A purchasing body for technical schools buys teaching equipment by open tender. It needs a small desktop robot arm, driven by hobby servos, with five axes and a parallel gripper. Students of 14 and over build it from a kit, drive it by gamepad and learn from it how joints, gears and wiring work, so these should stay in view. Work that needs shop tools may arrive finished. Teachers must be able to exchange a failed unit with screwdrivers, keys and spanners, and spares must be available for five years.

The arm stands on classroom benches in dry rooms, usually unfastened, but some schools will bolt it down with M4 bolts. Price carries most weight in the award: this is a low-priced product, but it has to survive a school year.

The schools already own the adapters and gamepads. The adapter gives 6 V and 60 W through a 5.5 x 2.1 mm barrel plug. The gamepad's receiver measures 32 x 20 x 10 mm and needs 3.3 V and six wires.

The maker is a mid-sized equipment firm with machining, plastics, sheet-metal and electronics departments, and the usual outside suppliers of castings, gears, coatings, drives and standard parts.

| Target | Value |
|---|---|
| Yearly volume | 1,000 |
| Payload at full reach | 50 g |
| Reach, turning axis to fingertips | at least 330 mm |
| Travel of each arm joint | at least 150° |
| Quarter turn of any arm joint | at most 1.5 s |
| Width of object gripped, faces parallel | up to 45 mm |
| Squeeze on an object between the jaws | at most 15 N |
| Holding the payload at full reach | 2 minutes |
| Standing unfastened, stretched out and loaded, at rest | must not tip |
| Space for the base | 250 x 250 mm |
| Mass without adapter and gamepad | at most 1.5 kg |

# The design

## The stretched arm sets the loads

The worst case is the arm held level with 50 g in the jaws. I take links of 80 and 83 mm and 74 mm from the wrist to the gripper's mounting face. My mass estimates are 55 g for the upper arm, 145 g for the forearm with two servos, 55 g for the wrist and 185 g for the gripper.

Shoulder: (55×40 + 145×121.5 + 55×190 + 185×277 + 50×373) g mm × 9.81 = 0.98 N m. The same sum gives 0.62 N m at the elbow and 0.32 N m at the wrist.

Hobby servos carry only a stall figure, so I limit steady load to 60% of it.

| Axis | Needs | Servo stall | Share |
|---|---|---|---|
| Yaw, starting at 300°/s² | 0.13 N m | 1.18 N m | 11% |
| Shoulder | 0.98 N m | 1.96 N m | 50% |
| Elbow | 0.62 N m | 1.18 N m | 53% |
| Wrist pitch | 0.32 N m | 1.18 N m | 27% |
| Roll, if all 185 g hung 28 mm off axis | 0.05 N m | 0.3 N m | 17% |

## Choices of layout

| Question | Chosen | Rejected, and why |
|---|---|---|
| Where the motors sit | A servo at each joint | Elbow and wrist servos in the base with belts: takes 0.11 N m off the shoulder's 0.98, but adds pulleys and tensioners |
| Shoulder servo | 1.96 N m type in the same case | The common 1.18 N m type: 83% of stall |
| Links | A plate on each side of the servo | One plate on the horn: the output bearing alone would carry 0.49 × 9.81 = 4.8 N and every sideways knock |
| Jaws | Parallelogram fingers on geared cranks | Jaws fixed to the cranks: each face tilts 56° between shut and open |
| Base | Open discs on standoffs | Moulded box: hides the wiring and needs a tool for 1,000 a year |

## A base that does not tip

Twelve feet lie on a 226 mm circle, so the tipping edge is 113 × cos 15° = 109 mm from the axis. With the arm taken cautiously at 1.18 kg, and its payload, 1.23 × 9.81 × 0.109 = 1.32 N m holds down against 0.98 N m at rest. Most arms stand loose, so the base must also bear a start: the shoulder alone then reaches 0.98 + 0.13 = 1.11 N m, and I estimate 1.26 N m when elbow and wrist start upward with it. The shoulder servo's own overhang adds 0.01 N m to each.

The bottom disc is therefore 240 mm across. A 200 mm disc, even with a ring under it to make up the mass, would have its feet on 186 mm and hold only 1.23 × 9.81 × 0.090 = 1.09 N m, 0.18 N m short of the hardest start. Four 4.5 mm holes take bench bolts.

Fifty-millimetre standoffs make a bay for the board, receiver and spare cable. The yaw servo hangs into it from the top disc.

## Joints with a driven and an idle side

On the driven side a splined horn carries the link. On the idle side a 623 ball bearing turns on a screw in the servo's rear boss. The near plate is hinged at both ends, so the far plate alone carries the drive torque. At the upper arm's weakest section even stall gives 1,960 N mm / 153 mm³ = 13 MPa. Tripled at the holes' edges that is 39 MPa, against a fatigue strength of about 115 MPa: three-millimetre aluminium is ample, and slots take out weight.

The forearm is two servos end to end between two plates. Their flanges would touch at 75 mm between axes; 83 mm leaves 8 mm. The wrist fork is one bent U. Its idle bearing goes in last, from outside, into a plain bore that takes up 0.5 mm of error in the fork's width either way.

## Gripper: travel, force and the clutch

The cranks are 34 mm long and swing from 2.5° to 58.5°, which opens the jaws to 55 mm. A nine-tooth pinion on a 20-tooth crank turns 56 × 20/9 = 124° for this, plus 10° to take up play, within the servo's 180°.

At the servo's 0.3 N m stall the squeeze on a 55 mm object would reach 19 N, above the limit. A slip clutch under the pinion is set to 0.18 N m: 190 N × 0.12 × (5.1 + 3.0) mm. Each jaw then presses with 0.18 × 20/9 / (2 × 0.034) = 5.9 N when shut and 11.3 N fully open. At a friction of 0.2 the shut jaws hold 2.4 N; the payload weighs 0.5 N. At full opening a slot in the driven crank meets a pin in the palm, so the clutch slips back and the jaws regain their zero.

## Materials and processes at 1,000 a year

| Pieces | Material | Process and what it asks |
|---|---|---|
| Discs, base ring, wrist disc, link plates, palm, fingers | Aluminium 5052-H32 | Laser cut from 3 mm sheet; pivot holes reamed |
| Brackets, fork, panel, palm angles | Aluminium 5052-H32 | Laser cut and bent; inside radius equals thickness; some holes close to bends drilled afterwards |
| Cranks | Aluminium 5052-H32 | Laser-cut blank, reamed, teeth milled; round tooth roots |
| Horns, roll hub, other bearing discs | Aluminium 6061-T6 | Turned; splines broached, with a chip groove |
| Pivot bushes, clutch plate | Brass C360 | Turned; the plate's hexagon broached |
| Pinion | Brass C360, nickel plated | Turned and hobbed; hexagon milled |
| Clutch hub | Steel 11SMnPb30, nickel plated | Turned and broached |
| Controller board | FR4 | Etched and soldered |

The aluminium is tumbled and anodised. Sheet work needs no moulds, and spares can be cut for years. Servos, bearings, spacers, feet, connectors, disc spring and screws are bought.

## Power and leads

With all six servos stalled the arm draws 3 × 2 + 2.2 + 2 × 0.8 = 9.8 A, plus 0.1 A for logic: only 1% under the adapter's 10 A. The stall currents must be measured on the chosen servos; if they come out higher, the board must limit the sum. Each servo lead has a resettable fuse that trips within its plug's 3 A, and a cut-out on the board for current that stays near stall. The rocker switch is the stop. A 5.5 × 2.1 mm socket takes the adapter's plug; the receiver gets 3.3 V over a six-wire ribbon.

The gripper's lead runs in spiral wrap over the wrist, along the forearm, round a free loop at the shoulder and through a 20 mm hole in the top disc. Spare cable is coiled in the base, and a clip relieves the plugs.

## Building and repairing it

The order is base, yaw servo, yaw bracket, shoulder, far upper-arm plate, forearm, near upper-arm plate, wrist, gripper. The maker supplies the soldered board, the wired supply panel, the hand and the clutch finished, since the hand has pressed bushes and the clutch a set slip torque. The two palm plates are reamed as a pair and replaced as one. Links and the hand come off with hand tools, and so do the servos if their horns let go.

## Check against the brief

| Target | Verdict |
|---|---|
| 50 g at full reach | Met at rest: 50% and 53% of stall |
| Reach 330 mm | Met: 379 mm shut, 363 mm fully open |
| Travel 150° | Met by the servos: 180° at each joint; some combinations meet the bench or the base. Whether the leads have slack for it is to be worked out; if not, they must be lengthened |
| Quarter turn 1.5 s | Met: 2 × √(90/300) = 1.1 s with little load; about 1.2 s at the loaded elbow, which at 58% of stall slows from 270 to some 113°/s: 90/113 + 113/300 |
| 45 mm object | Met: 55 mm |
| Squeeze 15 N | Met by calculation: 11.3 N; clutch setting to be tested |
| Hold 2 minutes | To be tested; if the elbow servo, at 53% of stall, overheats, it must be the shoulder's type, and the board must limit the sum of the currents, which at stall would then be 10.1 A; if the shoulder servo, at 50%, overheats, it needs a balancing spring |
| Stand unfastened at rest | Met, by about 33% once the shoulder servo's own overhang of 0.01 N m is added: 1.32 against 0.99 N m |
| Base space | Met: 240 mm across |
| Mass 1.5 kg | Met: the pieces add up to about 1.33 kg; the 1.18 kg used against tipping is on the safe side |
| Exchange with hand tools | Met for whole units, if the horns and hubs pull off their tight splines by hand (to be tested; if not, the sockets must be eased); not for single bushes, palm plates or bonded bearings, nor for the switch and jack apart from their wired panel |
| Spares for five years | Sheet and turned pieces: met; servos and the board's parts: to be agreed with the suppliers |
| Surviving a school year | To be tested on joints, clutch and leads, over hours of use to be asked of the buyer |
| 1,000 a year at a low price | Processes suit the volume; not costed, which must be done before the bid |

Weak spots that stay open; the cut-outs' setting, still to be found, holds up the release:
- If shoulder, elbow and wrist all start upward together, I estimate peaks of 1.26 N m at the shoulder and 0.82 N m at the elbow. Both exceed the 60% limit briefly. Against tipping this leaves only 1.32 − 1.27 = 0.05 N m, or 4%, so hard starts and stops, loaded and unbolted, are to be tested. If the rear feet lift, such work needs bench bolts or a gentler ramp.
- The yaw servo's own bearing takes the whole tipping moment. Its load and wear are to be worked out; if they are too high, a bearing must go under the yaw bracket.
- There are no brakes, so the arm sinks when power is cut or a cut-out opens. The buyer is to be asked whether it may; if not, shoulder, elbow and wrist each need a brake or a balancing spring.
- A jammed servo may draw less than its fuse's trip current. A servo left like that can overheat and burn a student, so the board has a cut-out in each servo lead for current that stays near stall. Its limit and delay must be found by test, so that the two-minute hold still passes; until they are set, only the user's switching off protects.
- An obstacle against one jaw alone feels twice the squeeze, up to 2 × 11.3 = 23 N. If the 15 N limit covers this too, a question for the buyer, the clutch must be set to 0.11 N m.
- The cable hole has no grommet, only the wrap; one must be added.
- Screw heads under the base clear the bench by 0.6 mm.

design.py (build123d, millimetres) builds the pieces and their assembly, and ends with product, the parts list, where each made piece names the folder of its shop programs. Part 1 of 2:

FILE: design.py
"""Desktop servo arm with five axes and a parallel gripper, on an open base of two discs and a ring."""

from math import acos, asin, atan2, cos, degrees, pi, radians, sin, sqrt, tan

from build123d import *


BASE_TURN, UPPER_ANGLE, FORE_ANGLE, FORK_ANGLE, ROLL_ANGLE, CRANK_ANGLE = -9, 87, 48, 5, 42, 25

# Sheet and clearance holes; every inside bend radius is one thickness
PLATE, THIN = 3, 2
CLEAR_M4, CLEAR_M3, CLEAR_M25 = 4.5, 3.2, 2.9
WASHER_D, WASHER_T = 7, 0.5
LEAD_IN = 0.3  # chamfer on pilots, seats and eyes

# Standard servo, heights from its bottom cover; the output stands SERVO_OFFSET from the middle of the case
SERVO_L, SERVO_W, SERVO_H, SERVO_OFFSET = 40.4, 19.8, 36, 10.2
SERVO_FLANGE_L, SERVO_FLANGE_Z, FLANGE_T, SERVO_BOSS_Z = 54.5, 27.5, 2.5, 38
SERVO_HOLES_L, SERVO_HOLES_W = 49, 10
SERVO_LEAD_Z, GROMMET_L = 3, 3
COVER_BEVEL, COVER_SCREWS_IN = (2, 1.2), 2.5
REAR_BOSS_D, REAR_BOSS_H = 5, 3
WINDOW_L, WINDOW_W, NOTCH_L, NOTCH_W = 41, 20.4, 50, 4.2

# Mini servo
MINI_L, MINI_W, MINI_H, MINI_OFFSET = 31, 14, 30, 9
MINI_FLANGE_L, MINI_FLANGE_Z, MINI_BOSS_Z, MINI_HOLES = 46, 20, 32, 40
MINI_RIB_L, MINI_RIB_H, MINI_RIB_T, MINI_RIB_Y, MINI_SCREWS_IN = 3, 2, 1.2, 5.5, 1.6
MINI_PLAY = 0.6
MINI_NOTCH_L = 1.7  # lets the lead through the fork's window

# Servo spline 25T, 5.9 mm, tapped M3, and its socket
SPLINE_TEETH, SPLINE_D, SPLINE_ROOT, SPLINE_H = 25, 5.9, 5.4, 4.5
SPLINE_TIGHT, SOCKET_DEPTH = 0.02, 4  # a push fit without lost motion
CHIP_GROOVE_D, CHIP_GROOVE_W = 7.2, 0.9  # the broach runs out in this groove at the socket's floor
HUB_GAP = SPLINE_H - SOCKET_DEPTH

# Horns, roll hub and bearing discs
HUB_D, HORN_D, HORN_L, HORN_FLANGE_T, HORN_PCD = 10, 21, 11, 3, 16
PILOT_HOLE, PILOT_D, PILOT_H = 8, 7.8, 2
HORN_WEB, HEAD_BORE = 2.5, 6
ROLL_HUB_D, ROLL_HUB_L, ROLL_PCD = 26, 10, 20
BEARING_BORE, BEARING_D, BEARING_W = 3, 10, 4  # ball bearing 623
DISC_T, DISC_SEAT, DISC_LIP = 5, 10.03, 8.5  # a slip fit for retaining compound
WRIST_DISC_T, WRIST_SPACER, WRIST_PLAY = 3, 2, 0.5  # the wrist's bearing finds its place in a plain bore, whatever the fork's width
BEARING_WAY = 10.4  # the hole in the fork's near cheek

# Base
FOOT_D, FOOT_H, FOOT_PCD, FEET = 12, 3, 226, 12
BOTTOM_D, RING_D, RING_BORE, TOP_D = 240, 190, 156, 170
BENCH_PCD, BENCH_BOLTS, BENCH_TURN = 152, 4, 25  # holes for M4 bolts, where the arm is to be fixed to a bench
RING_PCD, RING_SCREWS, RING_SPACER = 176, 6, 8
STANDOFF_PCD, STANDOFFS, STANDOFF_L, SPACER_AF = 150, 4, 50, 4.7
CABLE_HOLE_D, CABLE_HOLE_PCD = 20, 120
SPACER_TAP = 10
CLIP_AT, CLIP_ANGLE, CLIP_PAD, CLIP_BORE, CLIP_DROP = (-28, -46), 158, 16, 8, 6  # the harness's strain relief under the top disc
DECK_Z = FOOT_H + PLATE
RING_Z = DECK_Z + RING_SPACER
TOP_Z = DECK_Z + STANDOFF_L + PLATE

# Controller board, its sockets (2.54 mm pitch, shrouded and latching) and the gamepad's receiver
BOARD_L, BOARD_W, BOARD_T, BOARD_R, BOARD_AT = 80, 56, 1.6, 3, (5, -27)
BOARD_HOLES = (72, 48)
PIN_PITCH, SOCKET_W, SOCKET_H, SOCKET_FLOOR, PLUG_W, PLUG_H = 2.54, 5, 11, 3, 2.6, 14
SERVO_SOCKETS = [(-29 + 7 * k, -12) for k in range(6)]
RECEIVER_SOCKET, TERMINAL_AT, TERMINAL_PITCH = (22.5, -24), (34, 9), 5.08
RECEIVER_SIZE, RECEIVER_AT = (20, 32, 10), (58, -15)

# Supply panel at the back of the base
PANEL_ANGLE, PANEL_RADIUS, PANEL_W, PANEL_H, PANEL_FOOT, PANEL_R = 50, 72, 46, 40, 20, 3
PANEL_HOLES, PANEL_HOLE_IN, PANEL_LEVEL = 30, 14, 27
SWITCH_Y, SWITCH_CUT, JACK_Y, JACK_HOLE = 8, (19.2, 12.9), -13, 12.2  # for a KCD1 rocker switch and a DC-099 barrel jack 5.5 x 2.1

# Yaw bracket and shoulder plate; heights from the shoulder axis
SHOULDER_L, SHOULDER_DROP, SHOULDER_TOP, SHOULDER_R = 60, 16, 17, 4
TIE_Z, SHOULDER_SPACER = 13, 20
FLOOR_REACH, TONGUE_R = 9.5, 12.5

# Upper arm
UPPER_L, LINK_W, SLOT_W, SLOT_R = 80, 25, 16, 4
UPPER_SLOTS = ((8, 44.5), (55, 72))
BRIDGE_AT, BRIDGE_HOLE_D, BRIDGE_HOLES = 49.5, 5, 16

# Forearm
FORE_L, FORE_W, FORE_END, FORE_R, FORE_SPACER = 83, 30, 20.5, 12, 18

# Wrist fork; the roll axis lies ROLL_OFFSET from its middle
FORK_L, FORK_SLOT, ROLL_OFFSET = 51.5, (9.5, 42), 6.5

# Faces along the pitch axes; the plates of shoulder and forearm are centred on the base axis
FAR_PLATE_Y = (FORE_SPACER + WASHER_T + FLANGE_T) / 2
SERVO_Y = FAR_PLATE_Y - FLANGE_T - SERVO_FLANGE_Z
HORN_Z = SERVO_BOSS_Z + HUB_GAP
FAR_LINK_Y = SERVO_Y + HORN_Z + HORN_L
NEAR_LINK_Y = SERVO_Y - REAR_BOSS_H - BEARING_W
NEAR_CHEEK_Y = SERVO_Y - REAR_BOSS_H - WRIST_PLAY - PILOT_H - WRIST_DISC_T
FORK_INSIDE, FORK_Y = FAR_LINK_Y - NEAR_CHEEK_Y, (FAR_LINK_Y + NEAR_CHEEK_Y) / 2
YAW_Z = TOP_Z - SERVO_FLANGE_Z + HORN_Z + HORN_L

# Gripper: distances forward from the roll hub's face and sideways from its axis; the palm is centred on that axis
HUB_FACE = FORK_L - MINI_FLANGE_Z + MINI_BOSS_Z + HUB_GAP + ROLL_HUB_L
BRACKET_R, BRACKET_W, SHELF_DROP, SHELF_W, SHELF_KNEE = 15.5, 45, 28, 58, 17
ACCESS_W, ACCESS_R, ACCESS_RISE = 24, 9, 8
ANGLE_W, ANGLE_FOOT, ANGLE_H, ANGLE_R = 20, 14, 11, 3
ANGLE_HOLE = 3.4  # lets the upper angle settle on the palm before its nut is tightened
PALM_REAR, PALM_REAR_W, PALM_KNEE, PALM_SHOULDER, PALM_W = 9, 22, 27, 60, 42
PALM_SCREW, PALM_SCREW_Y = 13.5, 6.5
STUD_NOTCH_R = 3  # passes the hub's upper screw as the hand is lowered
CRANK_AT, GUIDE_AT, GUIDE_Y = 49, 71, 5.5
PALM_WINDOW_R, PALM_BAR_W, PIVOT_BOSS_R, PINION_HOLE = 15.5, 3, 5.5, 18.5
REAR_WINDOW_W, LOBE_R, LOBE_Y, PINION_RIM = 27, 5.5, -8.5, 2.6
LINK_L, EYE_D, EYE_BORE, SHANK_W, CRANK_ARM_W = 34, 10, 5, 4, 7

# Pivot bush: its middle is pressed through two plates and dowels them; a link runs on each end, on the flange below and on a washer above
BUSH_D, BUSH_SEAT_D, BUSH_FLANGE_D, BUSH_FLANGE_T, BUSH_TAP = 4.95, 5.03, 8, 1, 6
LOWER_END_PLAY, UPPER_END_PLAY = 0.2, 0.4
BUSH_BOTTOM, BUSH_TOP = -2 * PLATE - BUSH_FLANGE_T - LOWER_END_PLAY, 2 * PLATE + BUSH_FLANGE_T + UPPER_END_PLAY

# Finger, forward and outward from its guide pivot
FINGER_BACK, FINGER_INNER, FINGER_L, JAW_FACE, JAW_FROM = 4, -2, 37, -7, 27
TIP_HOLE, JAW_RIBS, JAW_RIB_DEPTH = (31, -2), 3, 0.6
TOE_IN = 0.5  # degrees; the jaws come parallel as the grip takes up the pivots' play

# Crank angles with the jaws shut and wide open. At WIDE a dowel in the palm meets the end of a slot in the driven crank
JAW_GAP = 55
SHUT, WIDE = (degrees(asin((gap / 2 - JAW_FACE - GUIDE_Y) / LINK_L)) for gap in (0, JAW_GAP))
STOP_PIN_D, STOP_PIN_L, STOP_PIN_HOLE = 2.5, 8, 2.48
STOP_RADIUS, STOP_ANGLE, STOP_SLOT_W, STOP_SPARE = 7, 15, 3, 5

# Gears, 20 degrees; the driven crank's teeth lie half a pitch from the idle crank's
MODULE, CRANK_TEETH, PINION_TEETH, BACKLASH = 1.5, 20, 9, 0.08
SHIFT, WORKING_ANGLE = {CRANK_TEETH: 0, PINION_TEETH: 0.3}, 22.8  # the pinion's profile shift gives a contact ratio of 1.2
DRIVEN_GAPS, IDLE_GAPS = (63, 15), (-216, 9)  # first gap from the arm in degrees, and number of gaps
CRANK_Y, PINION_Y = MODULE * CRANK_TEETH / 2, MINI_OFFSET
PINION_CENTRES = MODULE * (CRANK_TEETH + PINION_TEETH) / 2 * cos(radians(20)) / cos(radians(WORKING_ANGLE))
PINION_AT = CRANK_AT - sqrt(PINION_CENTRES ** 2 - (CRANK_Y - PINION_Y) ** 2)
SHELF_L = PINION_AT + MINI_W / 2

# Slip clutch: pinion and plate turn on the hub's post, and a disc spring on an adjusting nut presses them up against the centre screw's washer.
# The faces are greased with MoS2 paste (friction 0.12). The nut is set to slip at 0.18 N m, which is 190 N on the spring and 6 N at each jaw.
CLUTCH_D, CLUTCH_T = 22, 2.5
CLUTCH_RECESS_D, CLUTCH_RECESS, CLUTCH_WEAR = 10.5, 0.8, 0.3
CLUTCH_BOSS_L, CLUTCH_PITCH, POST_D, PINION_BORE = 5.4, 0.75, 4.94, 5
ADJUSTER_AF, ADJUSTER_H, SHIM_D, SHIM_T = 13, 2.4, 16, 0.5
SPRING_D, SPRING_BORE, SPRING_T, SPRING_FITTED = 20, 10.2, 0.5, 0.9  # disc spring DIN 2093 C20, 1.15 high when free
PINION_H, SPIGOT_D, SPIGOT_AF, SPIGOT_H, SPIGOT_TIGHT = 10, 8.2, 7, 1.6, 0.03
MINI_Z = -SHELF_DROP - MINI_FLANGE_Z
CLUTCH_Z = MINI_Z + MINI_BOSS_Z + HUB_GAP
CLUTCH_PLATE_Z = CLUTCH_Z + CLUTCH_BOSS_L + CLUTCH_WEAR - CLUTCH_RECESS
SPRING_Z, PINION_Z = CLUTCH_PLATE_Z - SPRING_FITTED, CLUTCH_PLATE_Z + CLUTCH_T
CLUTCH_HUB_H = PINION_Z + PINION_H - CLUTCH_Z

ON_FLOOR = (Align.CENTER, Align.CENTER, Align.MIN)
HANGING = (Align.CENTER, Align.CENTER, Align.MAX)


def polar(radius, angle):
    return radius * cos(radians(angle)), radius * sin(radians(angle))


def circle_of(pcd, count, start=0):
    return [polar(pcd / 2, start + 360 * k / count) for k in range(count)]


def corners(length, width, centre=(0, 0)):
    return [(centre[0] + i * length / 2, centre[1] + j * width / 2) for i in (-1, 1) for j in (-1, 1)]


def three_screws(facing, x=0):
    """Three of a horn's four holes; the fourth lies under the link's slot."""
    return [(x + u, v) for u, v in (polar(HORN_PCD / 2, facing + turn) for turn in (-90, 0, 90))]


FLANGE_HOLES = corners(SERVO_HOLES_L, SERVO_HOLES_W, (-SERVO_OFFSET, 0))
MINI_FLANGE_HOLES = [(-MINI_OFFSET + side * MINI_HOLES / 2, 0) for side in (-1, 1)]
SHOULDER_TIES = [(-SERVO_OFFSET + side * SERVO_HOLES_L / 2, TIE_Z) for side in (-1, 1)]
PANEL_SCREWS = [(-PANEL_HOLE_IN, side * PANEL_HOLES / 2) for side in (-1, 1)]
PALM_SCREWS = [(-PALM_SCREW, side * PALM_SCREW_Y) for side in (1, -1)]
CRANK_PIVOTS = [(-CRANK_AT, side * CRANK_Y) for side in (1, -1)]
GUIDE_PIVOTS = [(-GUIDE_AT, side * GUIDE_Y) for side in (1, -1)]
FINGER_PIVOTS = [(0, 0), (CRANK_AT - GUIDE_AT, CRANK_Y - GUIDE_Y)]
PANEL_PLAN = Rot(0, 0, PANEL_ANGLE) * Pos(PANEL_RADIUS, 0)
RING_POSTS, TALL_POSTS = circle_of(RING_PCD, RING_SCREWS), circle_of(STANDOFF_PCD, STANDOFFS)
STOP_PIN_AT = tuple(Vector(CRANK_PIVOTS[0]) + Vector(polar(STOP_RADIUS, STOP_ANGLE)))[:2]


# Sketches that several pieces share

def servo_window():
    """Window for a standard servo, with notches for its ribs and lead, and its four holes; the origin is the output."""
    with BuildSketch() as window:
        with Locations((-SERVO_OFFSET, 0)):
            RectangleRounded(WINDOW_L, WINDOW_W, 0.5)
            RectangleRounded(NOTCH_L, NOTCH_W, 1)
        with Locations(FLANGE_HOLES):
            Circle(CLEAR_M3 / 2)
    return window.sketch


def horn_holes(middle=PILOT_HOLE):
    """Pilot hole and three screw holes at a link's end."""
    with BuildSketch() as holes:
        Circle(middle / 2)
        with Locations(three_screws(0)):
            Circle(CLEAR_M25 / 2)
    return holes.sketch


def link_slot(start, end):
    with BuildSketch() as slot:
        with Locations((-(start + end) / 2, 0)):
            RectangleRounded(end - start, SLOT_W, SLOT_R)
    return slot.sketch


def spline_points(under=0):
    return [polar(((SPLINE_ROOT if k % 2 else SPLINE_D) - under) / 2, 180 * k / SPLINE_TEETH) for k in range(2 * SPLINE_TEETH)]


def spline_socket(length):
    """The room that a hub leaves for the servo's spline and its centre screw."""
    with BuildPart() as socket:
        with BuildSketch():
            Polygon(*spline_points(SPLINE_TIGHT), align=None)
        extrude(amount=SOCKET_DEPTH)
        with Locations((0, 0, SOCKET_DEPTH)):
            Cylinder(CHIP_GROOVE_D / 2, CHIP_GROOVE_W, align=HANGING)
        Cone(SPLINE_D / 2 + LEAD_IN, SPLINE_D / 2 - LEAD_IN, 2 * LEAD_IN, align=ON_FLOOR)
        Cylinder(CLEAR_M3 / 2, length, align=ON_FLOOR)
    return socket.part


def half_tooth(teeth, radius):
    """Half the angle of an involute tooth at that radius, in degrees."""
    pitch_radius, pressure = MODULE * teeth / 2, radians(20)
    there = acos(min(1, pitch_radius * cos(pressure) / radius))
    thickness = MODULE * (pi / 2 + 2 * SHIFT[teeth] * tan(pressure)) - BACKLASH
    return degrees(thickness / 2 / pitch_radius + tan(pressure) - pressure - tan(there) + there)


def gear_radii(teeth):
    """Root, base, pitch and tip radius."""
    pitch = MODULE * teeth / 2
    return pitch - (1.25 - SHIFT[teeth]) * MODULE, pitch * cos(radians(20)), pitch, pitch + (1 + SHIFT[teeth]) * MODULE


def flank(teeth, radius, side):
    """A point on the flank of the gap that lies on +x."""
    return polar(radius, side * (180 / teeth - half_tooth(teeth, radius)))


def crank_gap():
    """A gap between two teeth of a crank, with a full round root."""
    root, base, pitch, tip = gear_radii(CRANK_TEETH)
    with BuildSketch() as gap:
        with BuildLine():
            for side in (1, -1):
                ThreePointArc(*(flank(CRANK_TEETH, radius, side) for radius in (base, pitch, tip + 0.2)))
                Line(flank(CRANK_TEETH, tip + 0.2, side), (tip + MODULE, 0))
            ThreePointArc(flank(CRANK_TEETH, base, 1), (root, 0), flank(CRANK_TEETH, base, -1))  # room for the end mill
        make_face()
    return gap.sketch


def pinion_gap():
    """A gap of the nine-tooth pinion, with the root that the hob leaves."""
    root, base, pitch, tip = gear_radii(PINION_TEETH)
    start, waist, foot = base + 0.05, (root + 0.35, 0.78), (root, 0.45)
    with BuildSketch() as gap:
        with BuildLine():
            for side in (1, -1):
                ThreePointArc(*(flank(PINION_TEETH, radius, side) for radius in (start, pitch + 0.5, tip + 0.1)))
                ThreePointArc(flank(PINION_TEETH, start, side), (waist[0], side * waist[1]), (foot[0], side * foot[1]))
                Line(flank(PINION_TEETH, tip + 0.1, side), (tip + MODULE, 0))
            Line(foot, (foot[0], -foot[1]))
        make_face()
    return gap.sketch


def bend_section(thickness):
    """The quarter ring of a square bend about the origin, in the quadrant +x, -y."""
    with BuildSketch() as section:
        Circle(2 * thickness)
        Circle(thickness, mode=Mode.SUBTRACT)
        Rectangle(2 * thickness, 2 * thickness, align=(Align.MIN, Align.MAX), mode=Mode.INTERSECT)
    return section.sketch


# Base

def make_bottom_disc():
    with BuildPart() as disc:
        with BuildSketch():
            Circle(BOTTOM_D / 2)
            with Locations(RING_POSTS + TALL_POSTS):
                Circle(CLEAR_M3 / 2, mode=Mode.SUBTRACT)
            with PolarLocations(BENCH_PCD / 2, BENCH_BOLTS, BENCH_TURN):
                Circle(CLEAR_M4 / 2, mode=Mode.SUBTRACT)
            with Locations(corners(*BOARD_HOLES, BOARD_AT)):
                Circle(CLEAR_M3 / 2, mode=Mode.SUBTRACT)
            with Locations(PANEL_PLAN), Locations(PANEL_SCREWS):
                Circle(CLEAR_M3 / 2, mode=Mode.SUBTRACT)
        extrude(amount=PLATE)
    return disc.part


def make_base_ring():
    with BuildPart() as ring:
        with BuildSketch():
            Circle(RING_D / 2)
            Circle(RING_BORE / 2, mode=Mode.SUBTRACT)
            with PolarLocations(RING_PCD / 2, RING_SCREWS):
                Circle(CLEAR_M3 / 2, mode=Mode.SUBTRACT)
        extrude(amount=PLATE)
    return ring.part


def make_top_disc():
    with BuildPart() as disc:
        with BuildSketch():
            Circle(TOP_D / 2)
            add(servo_window(), rotation=180, mode=Mode.SUBTRACT)
            with PolarLocations(CABLE_HOLE_PCD / 2, STANDOFFS):
                Circle(CABLE_HOLE_D / 2, mode=Mode.SUBTRACT)
            with PolarLocations(STANDOFF_PCD / 2, STANDOFFS):
                Circle(CLEAR_M3 / 2, mode=Mode.SUBTRACT)
        extrude(amount=PLATE)
    return disc.part


def panel_foot():
    with BuildSketch() as foot:
        with Locations((-PANEL_FOOT, 0)):
            Rectangle(PANEL_FOOT - 2 * THIN, PANEL_W, align=(Align.MIN, Align.CENTER))
        fillet(foot.vertices().group_by(Axis.X)[0], PANEL_R)
        with Locations(PANEL_SCREWS):
            Circle(CLEAR_M3 / 2, mode=Mode.SUBTRACT)
    return foot.sketch


def panel_face():
    with BuildSketch() as face:
        with Locations((0, 2 * THIN)):
            Rectangle(PANEL_W, PANEL_H - 2 * THIN, align=(Align.CENTER, Align.MIN))
        fillet(face.vertices().group_by(Axis.Y)[-1], PANEL_R)
        with Locations((SWITCH_Y, PANEL_LEVEL)):
            Rectangle(*SWITCH_CUT, mode=Mode.SUBTRACT)
        with Locations((JACK_Y, PANEL_LEVEL)):
            Circle(JACK_HOLE / 2, mode=Mode.SUBTRACT)
    return face.sketch


def make_supply_panel():
    with BuildPart() as panel:
        extrude(panel_foot(), amount=THIN)
        with BuildSketch(Plane.XZ), Locations((-2 * THIN, 2 * THIN)):
            add(bend_section(THIN))
        extrude(amount=PANEL_W / 2, both=True)
        with BuildSketch(Plane.YZ):
            add(panel_face())
        extrude(amount=-THIN)
    return panel.part


def make_controller_board():
    with BuildPart() as board:
        with BuildSketch():
            RectangleRounded(BOARD_L, BOARD_W, BOARD_R)
            with Locations(corners(*BOARD_HOLES)):
                Circle(CLEAR_M3 / 2, mode=Mode.SUBTRACT)
        extrude(amount=BOARD_T)
    return board.part


# Arm

def shoulder_outline(bottom):
    """Upright plate round the shoulder servo, whose window is open below; the origin is the shoulder axis."""
    with BuildSketch() as outline:
        with Locations((-SERVO_OFFSET, bottom)):
            Rectangle(SHOULDER_L, SHOULDER_TOP - bottom, align=(Align.CENTER, Align.MIN))
        fillet(outline.vertices().group_by(Axis.Y)[-1], SHOULDER_R)
        add(servo_window(), mode=Mode.SUBTRACT)
        with Locations((-SERVO_OFFSET, 0)):
            Rectangle(WINDOW_L, SHOULDER_DROP, align=(Align.CENTER, Align.MAX), mode=Mode.SUBTRACT)
        with Locations(SHOULDER_TIES):
            Circle(CLEAR_M3 / 2, mode=Mode.SUBTRACT)
    return outline.sketch


YAW_BEND_Y = FAR_PLATE_Y - PLATE
YAW_LEG_W = (SHOULDER_L - WINDOW_L) / 2
YAW_LEGS = [-SERVO_OFFSET + side * (SHOULDER_L - YAW_LEG_W) / 2 for side in (-1, 1)]


def yaw_floor():
    with BuildSketch() as floor:
        Circle(TONGUE_R)
        Rectangle(2 * TONGUE_R, TONGUE_R, align=(Align.CENTER, Align.MAX), mode=Mode.INTERSECT)
        with Locations((-SERVO_OFFSET, -FLOOR_REACH)):
            Rectangle(SHOULDER_L, FLOOR_REACH + YAW_BEND_Y, align=(Align.CENTER, Align.MIN))
        add(horn_holes(), rotation=-90, mode=Mode.SUBTRACT)
    return floor.sketch


def make_yaw_bracket():
    with BuildPart() as bracket:
        extrude(yaw_floor(), amount=PLATE)
        with BuildSketch(*(Plane.YZ.offset(x) for x in YAW_LEGS)), Locations((YAW_BEND_Y, 2 * PLATE)):
            add(bend_section(PLATE))
        extrude(amount=YAW_LEG_W / 2, both=True)
        with BuildSketch(Plane.XZ.offset(-FAR_PLATE_Y)), Locations((0, SHOULDER_DROP)):
            add(shoulder_outline(2 * PLATE - SHOULDER_DROP))
        extrude(amount=-PLATE)
    return bracket.part


def make_shoulder_plate():
    with BuildPart() as plate:
        extrude(shoulder_outline(-SHOULDER_DROP), amount=PLATE)
    return plate.part


def make_upper_arm_plate():
    with BuildPart() as plate:
        with BuildSketch():
            with Locations((-UPPER_L / 2, 0)):
                SlotCenterToCenter(UPPER_L, LINK_W)
            with Locations(Pos(0, 0), Pos(-UPPER_L, 0) * Rot(0, 0, 180)):
                add(horn_holes(), mode=Mode.SUBTRACT)
            for start, end in UPPER_SLOTS:
                add(link_slot(start, end), mode=Mode.SUBTRACT)
            with Locations((-BRIDGE_AT, 0)):
                Circle(CLEAR_M25 / 2, mode=Mode.SUBTRACT)
                with GridLocations(0, BRIDGE_HOLES, 1, 2):
                    Circle(BRIDGE_HOLE_D / 2, mode=Mode.SUBTRACT)
        extrude(amount=PLATE)
    return plate.part


def make_forearm_plate():
    with BuildPart() as plate:
        with BuildSketch():
            with Locations((-FORE_L / 2, 0)):
                RectangleRounded(FORE_L + 2 * FORE_END, FORE_W, FORE_R)
                Circle(CLEAR_M3 / 2, mode=Mode.SUBTRACT)
            with Locations(Pos(0, 0), Pos(-FORE_L, 0) * Rot(0, 0, 180)):
                add(servo_window(), mode=Mode.SUBTRACT)
        extrude(amount=PLATE)
    return plate.part


def fork_cheek(middle):
    """From the wrist axis to the start of the bend."""
    with BuildSketch() as cheek:
        Circle(LINK_W / 2)
        Rectangle(FORK_L - 2 * PLATE, LINK_W, align=(Align.MAX, Align.CENTER))
        add(horn_holes(middle), mode=Mode.SUBTRACT)
        add(link_slot(*FORK_SLOT), mode=Mode.SUBTRACT)
    return cheek.sketch


def fork_web():
    with BuildSketch() as web:
        Rectangle(FORK_INSIDE - 2 * PLATE, LINK_W)
        with Locations((ROLL_OFFSET, 0)):
            with Locations((-MINI_OFFSET, 0)):
                RectangleRounded(MINI_L + MINI_PLAY, MINI_W + MINI_PLAY, 0.5, mode=Mode.SUBTRACT)
                with Locations(((MINI_L + MINI_PLAY) / 2, 0)):
                    RectangleRounded(2 * MINI_NOTCH_L, NOTCH_W, 1, mode=Mode.SUBTRACT)
            with Locations(MINI_FLANGE_HOLES):
                Circle(CLEAR_M25 / 2, mode=Mode.SUBTRACT)
    return web.sketch


def make_wrist_fork():
    with BuildPart() as fork:
        with BuildSketch(), Locations((2 * PLATE - FORK_L, PLATE - FORK_INSIDE / 2)):
            add(bend_section(PLATE), rotation=-90)
        extrude(amount=LINK_W / 2, both=True)
        mirror(about=Plane.XZ)
        with BuildSketch(Plane.YZ.offset(-FORK_L)):
            add(fork_web())
        extrude(amount=PLATE)
        for side, middle in ((1, BEARING_WAY), (-1, PILOT_HOLE)):
            with BuildSketch(Plane.XZ.offset(side * FORK_INSIDE / 2)):
                add(fork_cheek(middle))
            extrude(amount=side * PLATE)
    return fork.part


def splined_hub(flange_d, length):
    """Hub, flange and pilot, with the spline's socket and the counterbore for the centre screw."""
    with BuildPart() as hub:
        Cylinder(HUB_D / 2, length, align=ON_FLOOR)
        with Locations((0, 0, length)):
            Cylinder(flange_d / 2, HORN_FLANGE_T, align=HANGING)
            Cylinder(PILOT_D / 2, PILOT_H, align=ON_FLOOR)
        rims = hub.edges().filter_by(GeomType.CIRCLE)
        chamfer(rims.group_by(Axis.Z)[0] + rims.group_by(Axis.Z)[-1] + rims.group_by(SortBy.RADIUS)[-1], LEAD_IN)
        add(spline_socket(length), mode=Mode.SUBTRACT)
        with Locations((0, 0, SOCKET_DEPTH + HORN_WEB)):
            Cylinder(HEAD_BORE / 2, length, align=ON_FLOOR, mode=Mode.SUBTRACT)
    return hub.part


def make_servo_horn():
    with BuildPart() as horn:
        add(splined_hub(HORN_D, HORN_L))
        with PolarLocations(HORN_PCD / 2, 4):
            Hole(2.5 / 2)  # M2.5
    return horn.part


def make_roll_hub():
    with BuildPart() as hub:
        add(splined_hub(ROLL_HUB_D, ROLL_HUB_L))
        with PolarLocations(ROLL_PCD / 2, 2, 90):
            Hole(3 / 2)  # M3; the screws are tight in the flange and stand as studs
    return hub.part


def make_bearing_disc():
    with BuildPart() as disc:
        Cylinder(HORN_D / 2, DISC_T, align=ON_FLOOR)
        Cylinder(DISC_SEAT / 2, BEARING_W, align=ON_FLOOR, mode=Mode.SUBTRACT)
        rims = disc.edges().filter_by(GeomType.CIRCLE)
        chamfer(rims.group_by(Axis.Z)[0] + rims.group_by(Axis.Z)[-1], LEAD_IN)
        Hole(DISC_LIP / 2)
        with PolarLocations(HORN_PCD / 2, 4):
            Hole(2.5 / 2)  # M2.5
    return disc.part


def make_wrist_disc():
    with BuildPart() as disc:
        Cylinder(HORN_D / 2, WRIST_DISC_T, align=ON_FLOOR)
        with Locations((0, 0, WRIST_DISC_T)):
            CounterSinkHole(DISC_SEAT / 2, DISC_SEAT / 2 + LEAD_IN, counter_sink_angle=90)
        with PolarLocations(HORN_PCD / 2, 4):
            Hole(2.5 / 2)  # M2.5
    return disc.part


# Gripper

BRACKET_BEND = (-2 * PLATE, PLATE - SHELF_DROP)
BRACKET_LEG_W = (BRACKET_W - ACCESS_W) / 2
BRACKET_LEGS = [side * (BRACKET_W - BRACKET_LEG_W) / 2 for side in (-1, 1)]


def bracket_upright():
    """Seen along the roll axis, down to the start of the bend."""
    foot = Vector(BRACKET_W / 2, BRACKET_BEND[1])
    touch = polar(BRACKET_R, degrees(atan2(foot.Y, foot.X) + acos(BRACKET_R / foot.length)))
    with BuildSketch() as upright:
        with BuildLine():
            ThreePointArc(touch, (0, BRACKET_R), (-touch[0], touch[1]))
            for side in (1, -1):
                Polyline((side * touch[0], touch[1]), (side * foot.X, foot.Y), (side * ACCESS_W / 2, foot.Y))
            ThreePointArc((ACCESS_W / 2, foot.Y), (0, foot.Y + ACCESS_RISE), (-ACCESS_W / 2, foot.Y))
        make_face()
        Circle(PILOT_HOLE / 2, mode=Mode.SUBTRACT)
        with PolarLocations(ROLL_PCD / 2, 2, 90):
            Circle(CLEAR_M3 / 2, mode=Mode.SUBTRACT)
    return upright.sketch


def bracket_shelf():
    """The shelf for the gripper's servo, whose window is open to the front; a driver reaches the palm's screws through the hole at the bend."""
    with BuildSketch() as shelf:
        half = [(BRACKET_BEND[0], BRACKET_W / 2), (-SHELF_KNEE, SHELF_W / 2), (-SHELF_L, SHELF_W / 2)]
        Polygon(*half, *((x, -y) for x, y in reversed(half)), align=None)
        fillet(shelf.vertices().group_by(Axis.X)[0], 1)
        with Locations((BRACKET_BEND[0], 0)):
            RectangleRounded(ACCESS_W, ACCESS_W, ACCESS_R, mode=Mode.SUBTRACT)
        with Locations((-PINION_AT, 0)):
            Rectangle(MINI_W + MINI_PLAY, MINI_L + MINI_PLAY, mode=Mode.SUBTRACT)
            with GridLocations(0, MINI_HOLES, 1, 2):
                Circle(CLEAR_M25 / 2, mode=Mode.SUBTRACT)
    return shelf.sketch


def make_gripper_bracket():
    with BuildPart() as bracket:
        with BuildSketch(Plane.YZ):
            add(bracket_upright())
        extrude(amount=-PLATE, dir=(1, 0, 0))
        with BuildSketch(*(Plane.XZ.offset(y) for y in BRACKET_LEGS)), Locations(BRACKET_BEND):
            add(bend_section(PLATE))
        extrude(amount=BRACKET_LEG_W / 2, both=True)
        with BuildSketch(Plane.XY.offset(-SHELF_DROP)):
            add(bracket_shelf())
        extrude(amount=-PLATE, dir=(0, 0, 1))
    return bracket.part


ANGLE_HOLE_Z = ROLL_PCD / 2 - PLATE


def angle_foot():
    with BuildSketch() as foot:
        with Locations((-ANGLE_FOOT, 0)):
            Rectangle(ANGLE_FOOT - 2 * THIN, ANGLE_W, align=(Align.MIN, Align.CENTER))
        fillet(foot.vertices().group_by(Axis.X)[0], ANGLE_R)
        with Locations([(x + PLATE, y) for x, y in PALM_SCREWS]):
            Circle(CLEAR_M3 / 2, mode=Mode.SUBTRACT)
    return foot.sketch


def angle_upright():
    with BuildSketch() as upright:
        with Locations((0, 2 * THIN)):
            Rectangle(ANGLE_W, ANGLE_H - 2 * THIN, align=(Align.CENTER, Align.MIN))
        fillet(upright.vertices().group_by(Axis.Y)[-1], ANGLE_R)
    return upright.sketch


def make_palm_angle():
    with BuildPart() as angle:
        extrude(angle_foot(), amount=THIN)
        with BuildSketch(Plane.XZ), Locations((-2 * THIN, 2 * THIN)):
            add(bend_section(THIN))
        extrude(amount=ANGLE_W / 2, both=True)
        with BuildSketch(Plane.YZ):
            add(angle_upright())
            with Locations((0, ANGLE_HOLE_Z)):
                Circle(ANGLE_HOLE / 2, mode=Mode.SUBTRACT)
        extrude(amount=-THIN)
    return angle.part


def palm_windows():
    """Two windows over the cranks' mesh, parted by a bar; the rear one runs on in a lobe beside the pinion."""
    with BuildSketch() as windows:
        with Locations((-PINION_AT, LOBE_Y - LOBE_R)):
            Rectangle(CRANK_AT - PINION_AT, REAR_WINDOW_W, align=(Align.MAX, Align.MIN))
        with Locations((-PINION_AT, LOBE_Y)):
            Circle(LOBE_R)
        with Locations((-PINION_AT, PINION_Y)):
            Circle(PINION_Y - LOBE_Y - LOBE_R, mode=Mode.SUBTRACT)
        with BuildLine():
            Line(*(ends := [(-CRANK_AT, side * PALM_WINDOW_R) for side in (1, -1)]))
            ThreePointArc(ends[0], (-CRANK_AT - PALM_WINDOW_R, 0), ends[1])
        make_face()
        with Locations(CRANK_PIVOTS):
            Circle(PIVOT_BOSS_R, mode=Mode.SUBTRACT)
        with Locations((-CRANK_AT, 0)):
            Rectangle(PALM_BAR_W, 2 * CRANK_Y, mode=Mode.SUBTRACT)
        fillet([v for v in windows.vertices() if v.X < -PINION_AT - 1], 1)
    return windows.sketch


def make_palm_plate():
    with BuildPart() as palm:
        with BuildSketch() as outline:
            nose = -GUIDE_AT - EYE_D / 2
            half = [(-PALM_REAR, PALM_REAR_W / 2), (-PALM_KNEE, PALM_W / 2), (-PALM_SHOULDER, PALM_W / 2), (nose, GUIDE_Y + 3)]
            Polygon(*half, *((x, -y) for x, y in reversed(half)), align=None)
            fillet(outline.vertices().group_by(Axis.X)[0], EYE_D / 2)
            fillet([v for v in outline.vertices() if v.X > -GUIDE_AT + EYE_D / 2], 2)
            with Locations((-PINION_AT, PINION_Y)):
                Circle(PINION_HOLE / 2 + PINION_RIM)
            add(palm_windows(), mode=Mode.SUBTRACT)
            with Locations((-PINION_AT, PINION_Y)):
                Circle(PINION_HOLE / 2, mode=Mode.SUBTRACT)
            with Locations(PALM_SCREWS):
                Circle(CLEAR_M3 / 2, mode=Mode.SUBTRACT)
            with Locations((-PALM_REAR, 0)):
                Circle(STUD_NOTCH_R, mode=Mode.SUBTRACT)
        extrude(amount=PLATE, dir=(0, 0, 1))
        with Locations(Rot(180, 0, 0)), Locations(CRANK_PIVOTS + GUIDE_PIVOTS):
            CounterSinkHole(EYE_BORE / 2, EYE_BORE / 2 + LEAD_IN, counter_sink_angle=90)
    return palm.part


def make_lower_palm_plate():
    with BuildPart() as palm:
        add(make_palm_plate())
        with Locations(Pos(*STOP_PIN_AT) * Rot(180, 0, 0)):
            CounterSinkHole(STOP_PIN_HOLE / 2, STOP_PIN_HOLE / 2 + LEAD_IN, counter_sink_angle=90)
    return palm.part


def make_finger_plate():
    rib = (FINGER_L - 1 - JAW_FROM) / JAW_RIBS / 2
    jaw = [(JAW_FROM + k * rib, JAW_FACE + k % 2 * JAW_RIB_DEPTH + (2 * JAW_RIBS - k) * rib * tan(radians(TOE_IN))) for k in range(2 * JAW_RIBS + 1)]
    with BuildPart() as finger:
        with BuildSketch():
            SlotCenterPoint(Vector(FINGER_PIVOTS[1]) / 2, FINGER_PIVOTS[1], EYE_D)
            Polygon((0, FINGER_INNER), (JAW_FROM + JAW_FACE - FINGER_INNER, FINGER_INNER), *jaw, (FINGER_L, JAW_FACE + 4), (TIP_HOLE[0], FINGER_BACK), (0, FINGER_BACK), align=None)
            with Locations(TIP_HOLE):
                Circle(CLEAR_M3 / 2, mode=Mode.SUBTRACT)
        extrude(amount=PLATE, dir=(0, 0, 1))
        with Locations(FINGER_PIVOTS), Locations(Pos(0, 0, PLATE), Rot(180, 0, 0)):
            CounterSinkHole(EYE_BORE / 2, EYE_BORE / 2 + LEAD_IN, counter_sink_angle=90)
    return finger.part


def make_gripper_link():
    with BuildPart() as link:
        with BuildSketch() as outline:
            with Locations((0, 0), (LINK_L, 0)):
                Circle(EYE_D / 2)
            Rectangle(LINK_L, SHANK_W, align=(Align.MIN, Align.CENTER))
            fillet([v for v in outline.vertices() if abs(v.Y) > 1], 1.5)
        extrude(amount=PLATE)
        with Locations((0, 0, PLATE), (LINK_L, 0, PLATE)):
            CounterSinkHole(EYE_BORE / 2, EYE_BORE / 2 + LEAD_IN, counter_sink_angle=90)
    return link.part


def gap_angles(gaps):
    return [gaps[0] + 360 * k / CRANK_TEETH for k in range(gaps[1])]


def crank_blank(gaps):
    """Hub at the root circle, the sector that carries the teeth, and the arm."""
    root, _, _, tip = gear_radii(CRANK_TEETH)
    first, last = gap_angles(gaps)[0], gap_angles(gaps)[-1]
    with BuildSketch() as blank:
        with BuildLine():
            CenterArc((0, 0), tip, first, last - first)
            Polyline(polar(tip, first), (0, 0), polar(tip, last))
        make_face()
        Circle(root)
        Rectangle(LINK_L, CRANK_ARM_W, align=(Align.MIN, Align.CENTER))
        with Locations((LINK_L, 0)):
            Circle(EYE_D / 2)
        fillet([v for v in blank.vertices() if abs(abs(v.Y) - CRANK_ARM_W / 2) < 0.01 and v.X > 0], 1.5)
    return blank.sketch


def toothed_crank(gaps):
    with BuildPart() as crank:
        with BuildSketch():
            add(crank_blank(gaps))
            with Locations([Rot(0, 0, angle) for angle in gap_angles(gaps)]):
                add(crank_gap(), mode=Mode.SUBTRACT)
        extrude(amount=PLATE, dir=(0, 0, 1))
        with Locations((0, 0, PLATE), (LINK_L, 0, PLATE)):
            CounterSinkHole(EYE_BORE / 2, EYE_BORE / 2 + LEAD_IN, counter_sink_angle=90)
    return crank.part


def stop_slot():
    """The way of the palm's dowel in the driven crank: it ends at WIDE, and leaves room beyond SHUT."""
    first = STOP_ANGLE - 180 + SHUT - STOP_SPARE
    last = STOP_ANGLE - 180 + WIDE - degrees((STOP_SLOT_W - STOP_PIN_D) / 2 / STOP_RADIUS)
    with BuildSketch() as slot:
        with BuildLine():
            middle = CenterArc((0, 0), STOP_RADIUS, first, last - first)
        SlotArc(middle, STOP_SLOT_W)
    return slot.sketch


def make_driven_crank():
    with BuildPart() as crank:
        add(toothed_crank(DRIVEN_GAPS))
        extrude(stop_slot(), amount=PLATE, both=True, mode=Mode.SUBTRACT)
    return crank.part


def make_idle_crank():
    return toothed_crank(IDLE_GAPS)


def make_pivot_bush():
    """The origin lies between the two plates."""
    with BuildPart() as bush:
        Cylinder(BUSH_D / 2, BUSH_TOP, align=ON_FLOOR)
        Cylinder(BUSH_D / 2, -BUSH_BOTTOM, align=HANGING)
        chamfer(bush.edges().filter_by(GeomType.CIRCLE), LEAD_IN)
        Cylinder(BUSH_SEAT_D / 2, 2 * PLATE)
        with Locations((0, 0, -PLATE)):
            Cylinder(BUSH_FLANGE_D / 2, BUSH_FLANGE_T, align=HANGING)
        Hole(3 / 2)  # M3
        with Locations((0, 0, BUSH_TOP)):
            Hole(CLEAR_M3 / 2, BUSH_TOP - BUSH_BOTTOM - BUSH_TAP)
    return bush.part


def make_clutch_hub():
    with BuildPart() as hub:
        Cylinder(HUB_D / 2, CLUTCH_BOSS_L, align=ON_FLOOR)  # M10 x 0.75
        Cylinder(POST_D / 2, CLUTCH_HUB_H, align=ON_FLOOR)
        rims = hub.edges().filter_by(GeomType.CIRCLE)
        chamfer(rims.group_by(SortBy.RADIUS)[-1] + rims.group_by(Axis.Z)[-1], LEAD_IN)
        add(spline_socket(CLUTCH_HUB_H), mode=Mode.SUBTRACT)
    return hub.part


def make_clutch_plate():
    with BuildPart() as plate:
        Cylinder(CLUTCH_D / 2, CLUTCH_T, align=ON_FLOOR)
        chamfer(plate.edges().filter_by(GeomType.CIRCLE), LEAD_IN)
        Cylinder(CLUTCH_RECESS_D / 2, CLUTCH_RECESS, align=ON_FLOOR, mode=Mode.SUBTRACT)
        Cone(CLUTCH_RECESS_D / 2 + LEAD_IN, CLUTCH_RECESS_D / 2, LEAD_IN, align=ON_FLOOR, mode=Mode.SUBTRACT)
        with BuildSketch():
            RegularPolygon(SPIGOT_AF / 2, 6, major_radius=False)
        extrude(amount=CLUTCH_T, mode=Mode.SUBTRACT)
        with Locations((0, 0, CLUTCH_T)):
            Cone(SPIGOT_AF / 2 - LEAD_IN, SPIGOT_AF / 2 + LEAD_IN, 2 * LEAD_IN, align=HANGING, mode=Mode.SUBTRACT)
    return plate.part


def make_pinion():
    with BuildPart() as pinion:
        Cylinder(SPIGOT_D / 2, SPIGOT_H, align=HANGING)
        chamfer(pinion.edges().sort_by(Axis.Z)[0], 2 * LEAD_IN)
        with BuildSketch():
            RegularPolygon((SPIGOT_AF + SPIGOT_TIGHT) / 2, 6, major_radius=False)
        extrude(amount=-SPIGOT_H, mode=Mode.INTERSECT)
        Cylinder(gear_radii(PINION_TEETH)[3], PINION_H, align=ON_FLOOR)
        chamfer(pinion.edges().sort_by(Axis.Z)[-1], LEAD_IN)
        with BuildSketch(), PolarLocations(0, PINION_TEETH, 180 / PINION_TEETH):
            add(pinion_gap())
        extrude(amount=PINION_H, dir=(0, 0, 1), mode=Mode.SUBTRACT)
        Hole(PINION_BORE / 2)
    return pinion.part


# Bought units

def cross_recess(size, depth):
    """The cross in a screw's head, below z = 0."""
    with BuildPart() as recess:
        with BuildSketch(Plane.XZ):
            Trapezoid(size, depth, 55, rotation=180, align=(Align.CENTER, Align.MIN))
        arm = extrude(amount=size / 9, both=True)
        add(arm, rotation=(0, 0, 90))
    return recess.part


def servo_case(length, width, height, offset, flange_l, flange_z, boss_z, holes, hole_d, screws_in, bevel=None):
    """Three mouldings on four screws, with slotted flanges; the origin is under the output."""
    end = -offset - length / 2
    with BuildPart() as case:
        with BuildSketch(), Locations((-offset, 0)):
            outline = RectangleRounded(length, width, 1)
        extrude(amount=height)
        if bevel:
            with BuildSketch(Plane.YZ):
                Polygon((width / 2 - bevel[0], 0), (width / 2, 0), (width / 2, bevel[1]), align=None)
                mirror(about=Plane.YZ)
            extrude(amount=length, both=True, mode=Mode.SUBTRACT)
        with BuildSketch(Plane.XZ):
            Polygon((end, height - 3), (end + 3, height), (end, height), align=None)
        extrude(amount=width, both=True, mode=Mode.SUBTRACT)
        with BuildSketch(Plane.XY.offset(5), Plane.XY.offset(flange_z - 3)):
            add(outline)
            with Locations((-offset, 0)):
                RectangleRounded(length - 0.5, width - 0.5, 0.8, mode=Mode.SUBTRACT)
        extrude(amount=0.3, mode=Mode.SUBTRACT)
        with BuildSketch(Plane.XY.offset(flange_z)):
            with Locations((-offset, 0)):
                RectangleRounded(flange_l, width - 1.2, 1.5)
            with Locations(holes):
                Circle(hole_d / 2, mode=Mode.SUBTRACT)
            with Locations([(x + (2 if x > 0 else -2), y) for x, y in holes]):
                Rectangle(4, hole_d / 2, mode=Mode.SUBTRACT)
        extrude(amount=FLANGE_T)
        with Locations((0, 0, height)):
            Cylinder(width / 3, 1, align=ON_FLOOR)
            Cylinder(4.2, boss_z - height, align=ON_FLOOR)
            with Locations((end + 4, 0)):
                Box(length / 3, width - 4, 0.5, align=(Align.MIN, Align.CENTER, Align.MIN))
        with Locations((0, 0, boss_z)):
            Cylinder(3.03, 5, align=HANGING, mode=Mode.SUBTRACT)
        with Locations(corners(length - 2 * screws_in, width - 2 * screws_in, (-offset, 0))):
            Cylinder(2.1, 1.6, align=ON_FLOOR, mode=Mode.SUBTRACT)
            with Locations(Pos(0, 0, 0.3) * Rot(180, 0, 0)):
                Cylinder(0.7 * screws_in, 1.3, align=HANGING)
                add(cross_recess(screws_in, 0.36 * screws_in), mode=Mode.SUBTRACT)
    return case.part


def make_servo_case():
    with BuildPart() as case:
        add(servo_case(SERVO_L, SERVO_W, SERVO_H, SERVO_OFFSET, SERVO_FLANGE_L, SERVO_FLANGE_Z, SERVO_BOSS_Z, FLANGE_HOLES, 4.2, COVER_SCREWS_IN, COVER_BEVEL))
        with BuildSketch(Plane.XZ), Locations((-SERVO_OFFSET, SERVO_FLANGE_Z + FLANGE_T)):
            Trapezoid(SERVO_L + 8, 2, 27, align=(Align.CENTER, Align.MIN))
        extrude(amount=0.7, both=True)
        with Locations((SERVO_L / 2 - SERVO_OFFSET, 0, SERVO_LEAD_Z)):
            Box(GROMMET_L, 3.8, 3, align=(Align.MIN, Align.CENTER, Align.CENTER))
        Cylinder(REAR_BOSS_D / 2, REAR_BOSS_H, align=HANGING)
        with Locations((0, 0, -REAR_BOSS_H)):
            Cylinder(1.5, 8, align=ON_FLOOR, mode=Mode.SUBTRACT)
    return case.part


def make_mini_servo_case():
    with BuildPart() as case:
        add(servo_case(MINI_L, MINI_W, MINI_H, MINI_OFFSET, MINI_FLANGE_L, MINI_FLANGE_Z, MINI_BOSS_Z, MINI_FLANGE_HOLES, 3, MINI_SCREWS_IN))
        with BuildSketch(*(Plane.XZ.offset(side * MINI_RIB_Y) for side in (1, -1))), Locations((-MINI_OFFSET, MINI_FLANGE_Z + FLANGE_T)):
            Trapezoid(MINI_L + 2 * MINI_RIB_L, MINI_RIB_H, degrees(atan2(MINI_RIB_H, MINI_RIB_L)), align=(Align.CENTER, Align.MIN))
        extrude(amount=MINI_RIB_T / 2, both=True)
    return case.part


def make_servo_output():
    """The origin is where the shaft leaves the case."""
    with BuildPart() as output:
        with BuildSketch():
            Polygon(*spline_points(), align=None)
        extrude(amount=SPLINE_H)
        Cylinder(3, 4.95, align=HANGING)
        with Locations((0, 0, SPLINE_H)):
            Hole(1.5, 8)
    return output.part


def spacer_threads(length):
    """Short spacers are tapped through, long ones from each end."""
    return [(0, length)] if length <= 2 * SPACER_TAP else [(0, SPACER_TAP), (length, length - SPACER_TAP)]


def make_spacer(length):
    with BuildPart() as spacer:
        with BuildSketch():
            RegularPolygon(SPACER_AF / 2, 6, major_radius=False, rotation=30)
        extrude(amount=length)
        for start, end in spacer_threads(length):
            with Locations((0, 0, (start + end) / 2)):
                Cylinder(1.5, abs(end - start), mode=Mode.SUBTRACT)
    return spacer.part


def make_pan_screw(d, length):
    head_d, head_h = {2.5: (5, 2.1), 3: (5.6, 2.4)}[d]
    with BuildPart() as screw:
        with BuildSketch(Plane.XZ):
            with BuildLine():
                Polyline((head_d / 3.5, head_h), (0, head_h), (0, -length), (0.38 * d, -length), (d / 2, 0.12 * d - length), (d / 2, 0), (head_d / 2, 0), (head_d / 2, 0.45 * head_h))
                RadiusArc((head_d / 2, 0.45 * head_h), (head_d / 3.5, head_h), -0.7 * head_h)
            make_face()
        revolve(axis=Axis.Z)
        with Locations((0, 0, head_h)):
            add(cross_recess(d, 0.5 * d), mode=Mode.SUBTRACT)
    return screw.part


def make_washer_screw(length):
    """An M3 pan screw with its captive washer; the origin is under the washer."""
    with BuildPart() as screw:
        Cylinder(WASHER_D / 2, WASHER_T, align=ON_FLOOR)
        with Locations((0, 0, WASHER_T)):
            add(make_pan_screw(3, length))
    return screw.part


def make_cap_screw(length):
    with BuildPart() as screw:
        Cylinder(2.75, 3, align=ON_FLOOR)
        Cylinder(1.5, length, align=HANGING)
        ends = screw.edges().filter_by(GeomType.CIRCLE).sort_by(Axis.Z)
        chamfer([ends[0], ends[-1]], 0.3)
        with BuildSketch(Plane.XY.offset(3)):
            RegularPolygon(1.25, 6, major_radius=False)
        extrude(amount=-1.6, mode=Mode.SUBTRACT)
    return screw.part


def make_nut(d, across_flats, height, collar=0):
    with BuildPart() as nut:
        Cylinder(across_flats / sqrt(3) + 0.01, height, align=ON_FLOOR)
        chamfer(nut.edges().filter_by(GeomType.CIRCLE), 0.07 * across_flats)
        with BuildSketch():
            RegularPolygon(across_flats / 2, 6, major_radius=False, rotation=30)
        extrude(amount=height, mode=Mode.INTERSECT)
        if collar:
            Cylinder(2.6, height + collar, align=ON_FLOOR)
            fillet(nut.edges().sort_by(Axis.Z)[-1], 0.6)
        Hole(d / 2)
    return nut.part


def make_flange_nut():
    with BuildPart() as nut:
        add(make_ring(3, WASHER_D, WASHER_T))
        with Locations((0, 0, WASHER_T)):
            add(make_nut(3, 5.5, 2.4, 1.6))
    return nut.part


def make_stop_pin():
    with BuildPart() as pin:
        Cylinder(STOP_PIN_D / 2, STOP_PIN_L, align=ON_FLOOR)
        chamfer(pin.edges().filter_by(GeomType.CIRCLE), STOP_PIN_D / 10)
    return pin.part


def make_ring(bore, outside, height):
    with BuildPart() as ring:
        Cylinder(outside / 2, height, align=ON_FLOOR)
        Hole(bore / 2)
    return ring.part


def make_bearing_outer_ring():
    """With its two shields."""
    with BuildPart() as ring:
        add(make_ring(5.28, BEARING_D, BEARING_W))
        with Locations((0, 0, 0), (0, 0, BEARING_W)):
            Cylinder(4.05, 0.6, mode=Mode.SUBTRACT)
    return ring.part

def make_clutch_spring():
    """At its fitted height, rim upward."""
    with BuildPart() as spring:
        with BuildSketch(Plane.XZ):
            Polygon((SPRING_BORE / 2, 0), (SPRING_D / 2, SPRING_FITTED - SPRING_T), (SPRING_D / 2, SPRING_FITTED), (SPRING_BORE / 2, SPRING_T), align=None)
        revolve(axis=Axis.Z)
    return spring.part


def make_cable_clip():
    """A pad and a ring with a narrow mouth at its side; the cable runs along x."""
    with BuildPart() as clip:
        Box(CLIP_PAD, CLIP_PAD, 1.5, align=HANGING)
        with BuildSketch(Plane.YZ), Locations((0, -CLIP_DROP)):
            Circle(CLIP_BORE / 2 + 1.2)
            Circle(CLIP_BORE / 2, mode=Mode.SUBTRACT)
            Rectangle(CLIP_BORE, CLIP_BORE / 2, align=(Align.MIN, Align.CENTER), mode=Mode.SUBTRACT)
        extrude(amount=CLIP_PAD / 4, both=True)
    return clip.part


def make_foot():
    with BuildPart() as foot:
        Cone(0.42 * FOOT_D, FOOT_D / 2, FOOT_H, align=HANGING)
    return foot.part


def make_socket(ways):
    """Shrouded header, with a keyway and a window for the plug's latch."""
    with BuildPart() as socket:
        Box(ways * PIN_PITCH + 2.4, SOCKET_W, SOCKET_H, align=ON_FLOOR)
        with Locations((0, 0, SOCKET_FLOOR)):
            Box(ways * PIN_PITCH + 0.3, PLUG_W + 0.2, SOCKET_H, align=ON_FLOOR, mode=Mode.SUBTRACT)
            with Locations((-PIN_PITCH, -PLUG_W / 2)):
                Box(1.2, 1.4, SOCKET_H, align=ON_FLOOR, mode=Mode.SUBTRACT)
            with Locations((0, PLUG_W / 2, 3)):
                Box(2.4, SOCKET_W - PLUG_W, 2.1, align=ON_FLOOR, mode=Mode.SUBTRACT)
    return socket.part


def make_plug(ways):
    with BuildPart() as plug:
        Box(ways * PIN_PITCH + 0.1, PLUG_W, PLUG_H, align=ON_FLOOR)
        with Locations((-PIN_PITCH, -PLUG_W / 2)):
            Box(1, 1.2, PLUG_H, align=ON_FLOOR)
        with BuildSketch(Plane.YZ), Locations((PLUG_W / 2, 3.1)):
            Polygon((0, 0), (0.5, 1.9), (0, 1.9), align=None)
        extrude(amount=1, both=True)
    return plug.part


def make_supply_terminal():
    with BuildPart() as terminal:
        Box(9.8, 2 * TERMINAL_PITCH, 13.8, align=ON_FLOOR)
        chamfer(terminal.edges().filter_by(Axis.Y).group_by(Axis.Z)[-1], 2)
        with GridLocations(0, TERMINAL_PITCH, 1, 2):
            with Locations((0, 0, 13.8)):
                Hole(1.9, 3)
            with Locations((4.9, 0, 5)):
                Box(6, 3, 4, mode=Mode.SUBTRACT)
    return terminal.part


def make_receiver():
    with BuildPart() as receiver:
        Box(*RECEIVER_SIZE, align=ON_FLOOR)
        fillet(receiver.edges().filter_by(Axis.Z), 2)
        chamfer(receiver.edges().group_by(Axis.Z)[-1], 1)
    return receiver.part


def make_power_switch():
    with BuildPart() as switch:
        Box(21, 15, 2, align=ON_FLOOR)
        Box(19, 12.7, 11, align=HANGING)
        with BuildSketch(Plane.XZ):
            Polygon((-8.3, 2), (8.3, 2), (8.3, 5), (0, 3), (-8.3, 3), align=None)
            Polygon((-10.1, -THIN), (-9.5, -7), (9.5, -7), (10.1, -THIN), align=None)
        extrude(amount=5, both=True)
        with Locations((-3.5, 0, -11), (3.5, 0, -11)):
            Box(0.8, 4.8, 6, align=HANGING)
    return switch.part


def make_supply_jack():
    with BuildPart() as jack:
        Cylinder(7, 2, align=ON_FLOOR)
        Cylinder(6, 10, align=HANGING)
        Cylinder(4.5, 12, align=HANGING)
        with Locations((0, 0, 2)):
            Hole(2.85, 9)
        Cylinder(1, 8, align=HANGING)
        with Locations((-2.5, 0, -12), (2.5, 0, -12)):
            Box(0.5, 2.5, 5, align=HANGING)
    return jack.part


# Frames of the links; each link runs toward -x from its axis

UP, DOWN, NEAR, FAR, FRONT, BACK = Rot(0, 0, 0), Rot(180, 0, 0), Rot(90, 0, 0), Rot(-90, 0, 0), Rot(0, -90, 0), Rot(0, 90, 0)
HALF_TURN, QUARTER_TURN, SOCKET_TURN = Rot(0, 0, 180), Rot(0, 0, 90), Rot(0, 0, -90)

BASE = Rot(0, 0, BASE_TURN)
BOARD = BASE * Pos(*BOARD_AT, DECK_Z + RING_SPACER)
PANEL = BASE * Pos(0, 0, DECK_Z) * PANEL_PLAN
CLIP = BASE * Pos(*CLIP_AT, TOP_Z - PLATE) * Rot(0, 0, CLIP_ANGLE)
SHOULDER = Pos(0, 0, YAW_Z + SHOULDER_DROP)
UPPER = SHOULDER * Rot(0, UPPER_ANGLE, 0)
FORE = UPPER * Pos(-UPPER_L, 0, 0) * Rot(0, FORE_ANGLE - UPPER_ANGLE, 0)
FORK = FORE * Pos(-FORE_L, 0, 0) * Rot(0, FORK_ANGLE - FORE_ANGLE, 0)
PALM = FORK * Pos(-HUB_FACE, FORK_Y + ROLL_OFFSET, 0) * Rot(ROLL_ANGLE, 0, 0)

# Servo cases, and the same frames as their outputs turn them
PITCH_SERVO = Pos(0, SERVO_Y, 0) * FAR
YAW_SERVO = BASE * Pos(0, 0, TOP_Z - SERVO_FLANGE_Z) * HALF_TURN
SHOULDER_SERVO, ELBOW_SERVO = SHOULDER * PITCH_SERVO, FORE * PITCH_SERVO
WRIST_SERVO = FORE * Pos(-FORE_L, 0, 0) * PITCH_SERVO * HALF_TURN
ROLL_SERVO = FORK * Pos(MINI_FLANGE_Z - FORK_L, FORK_Y + ROLL_OFFSET, 0) * FRONT * QUARTER_TURN
GRIP_SERVO = PALM * Pos(-PINION_AT, PINION_Y, MINI_Z) * QUARTER_TURN
YAW_OUT = Pos(0, 0, TOP_Z - SERVO_FLANGE_Z) * Rot(0, 0, -90)
SHOULDER_OUT, WRIST_OUT = UPPER * PITCH_SERVO, FORK * PITCH_SERVO
ELBOW_OUT = UPPER * Pos(-UPPER_L, 0, 0) * PITCH_SERVO * HALF_TURN
ROLL_OUT = PALM * Pos(ROLL_HUB_L + HUB_GAP + MINI_BOSS_Z, 0, 0) * FRONT * QUARTER_TURN

# The pinion is set so that a gap faces the driven crank's tooth
TO_PINION = degrees(atan2(PINION_Y - CRANK_Y, CRANK_AT - PINION_AT))
PINION_TURN = TO_PINION + 180 + 180 / PINION_TEETH + (TO_PINION - 180 + CRANK_ANGLE) * CRANK_TEETH / PINION_TEETH
GRIP_OUT = PALM * Pos(-PINION_AT, PINION_Y, 0) * Rot(0, 0, PINION_TURN)

# Far side first, then near side
CRANKS = [PALM * Pos(*pivot) * Rot(0, 0, 180 - side * CRANK_ANGLE) for pivot, side in zip(CRANK_PIVOTS, (1, -1))]
GUIDES = [PALM * Pos(*pivot) * Rot(0, 0, 180 - side * CRANK_ANGLE) for pivot, side in zip(GUIDE_PIVOTS, (1, -1))]
REACH, SPREAD = polar(LINK_L, CRANK_ANGLE)
FINGERS = [PALM * Pos(-GUIDE_AT - REACH, side * (GUIDE_Y + SPREAD)) * turn for side, turn in ((1, Rot(0, 180, 0)), (-1, HALF_TURN))]
OVER, UNDER = Pos(0, 0, PLATE + BUSH_FLANGE_T), Pos(0, 0, -2 * PLATE - BUSH_FLANGE_T)


def on(frame, points, z, facing=UP):
    return [frame * Pos(x, y, z) * facing for x, y in points]


def plan(place):
    """Where a place lies on the palm's middle plane."""
    spot = (PALM.inverse() * place).position
    return spot.X, spot.Y


# Hardware by seat: the piece, the body that carries it, and its places; each goes in along its own -z
AXIS = [(0, 0)]
INNER_HOLES, OUTER_HOLES = FLANGE_HOLES[:2], FLANGE_HOLES[2:]
SERVO_TIES = [(x, -z) for x, z in SHOULDER_TIES]
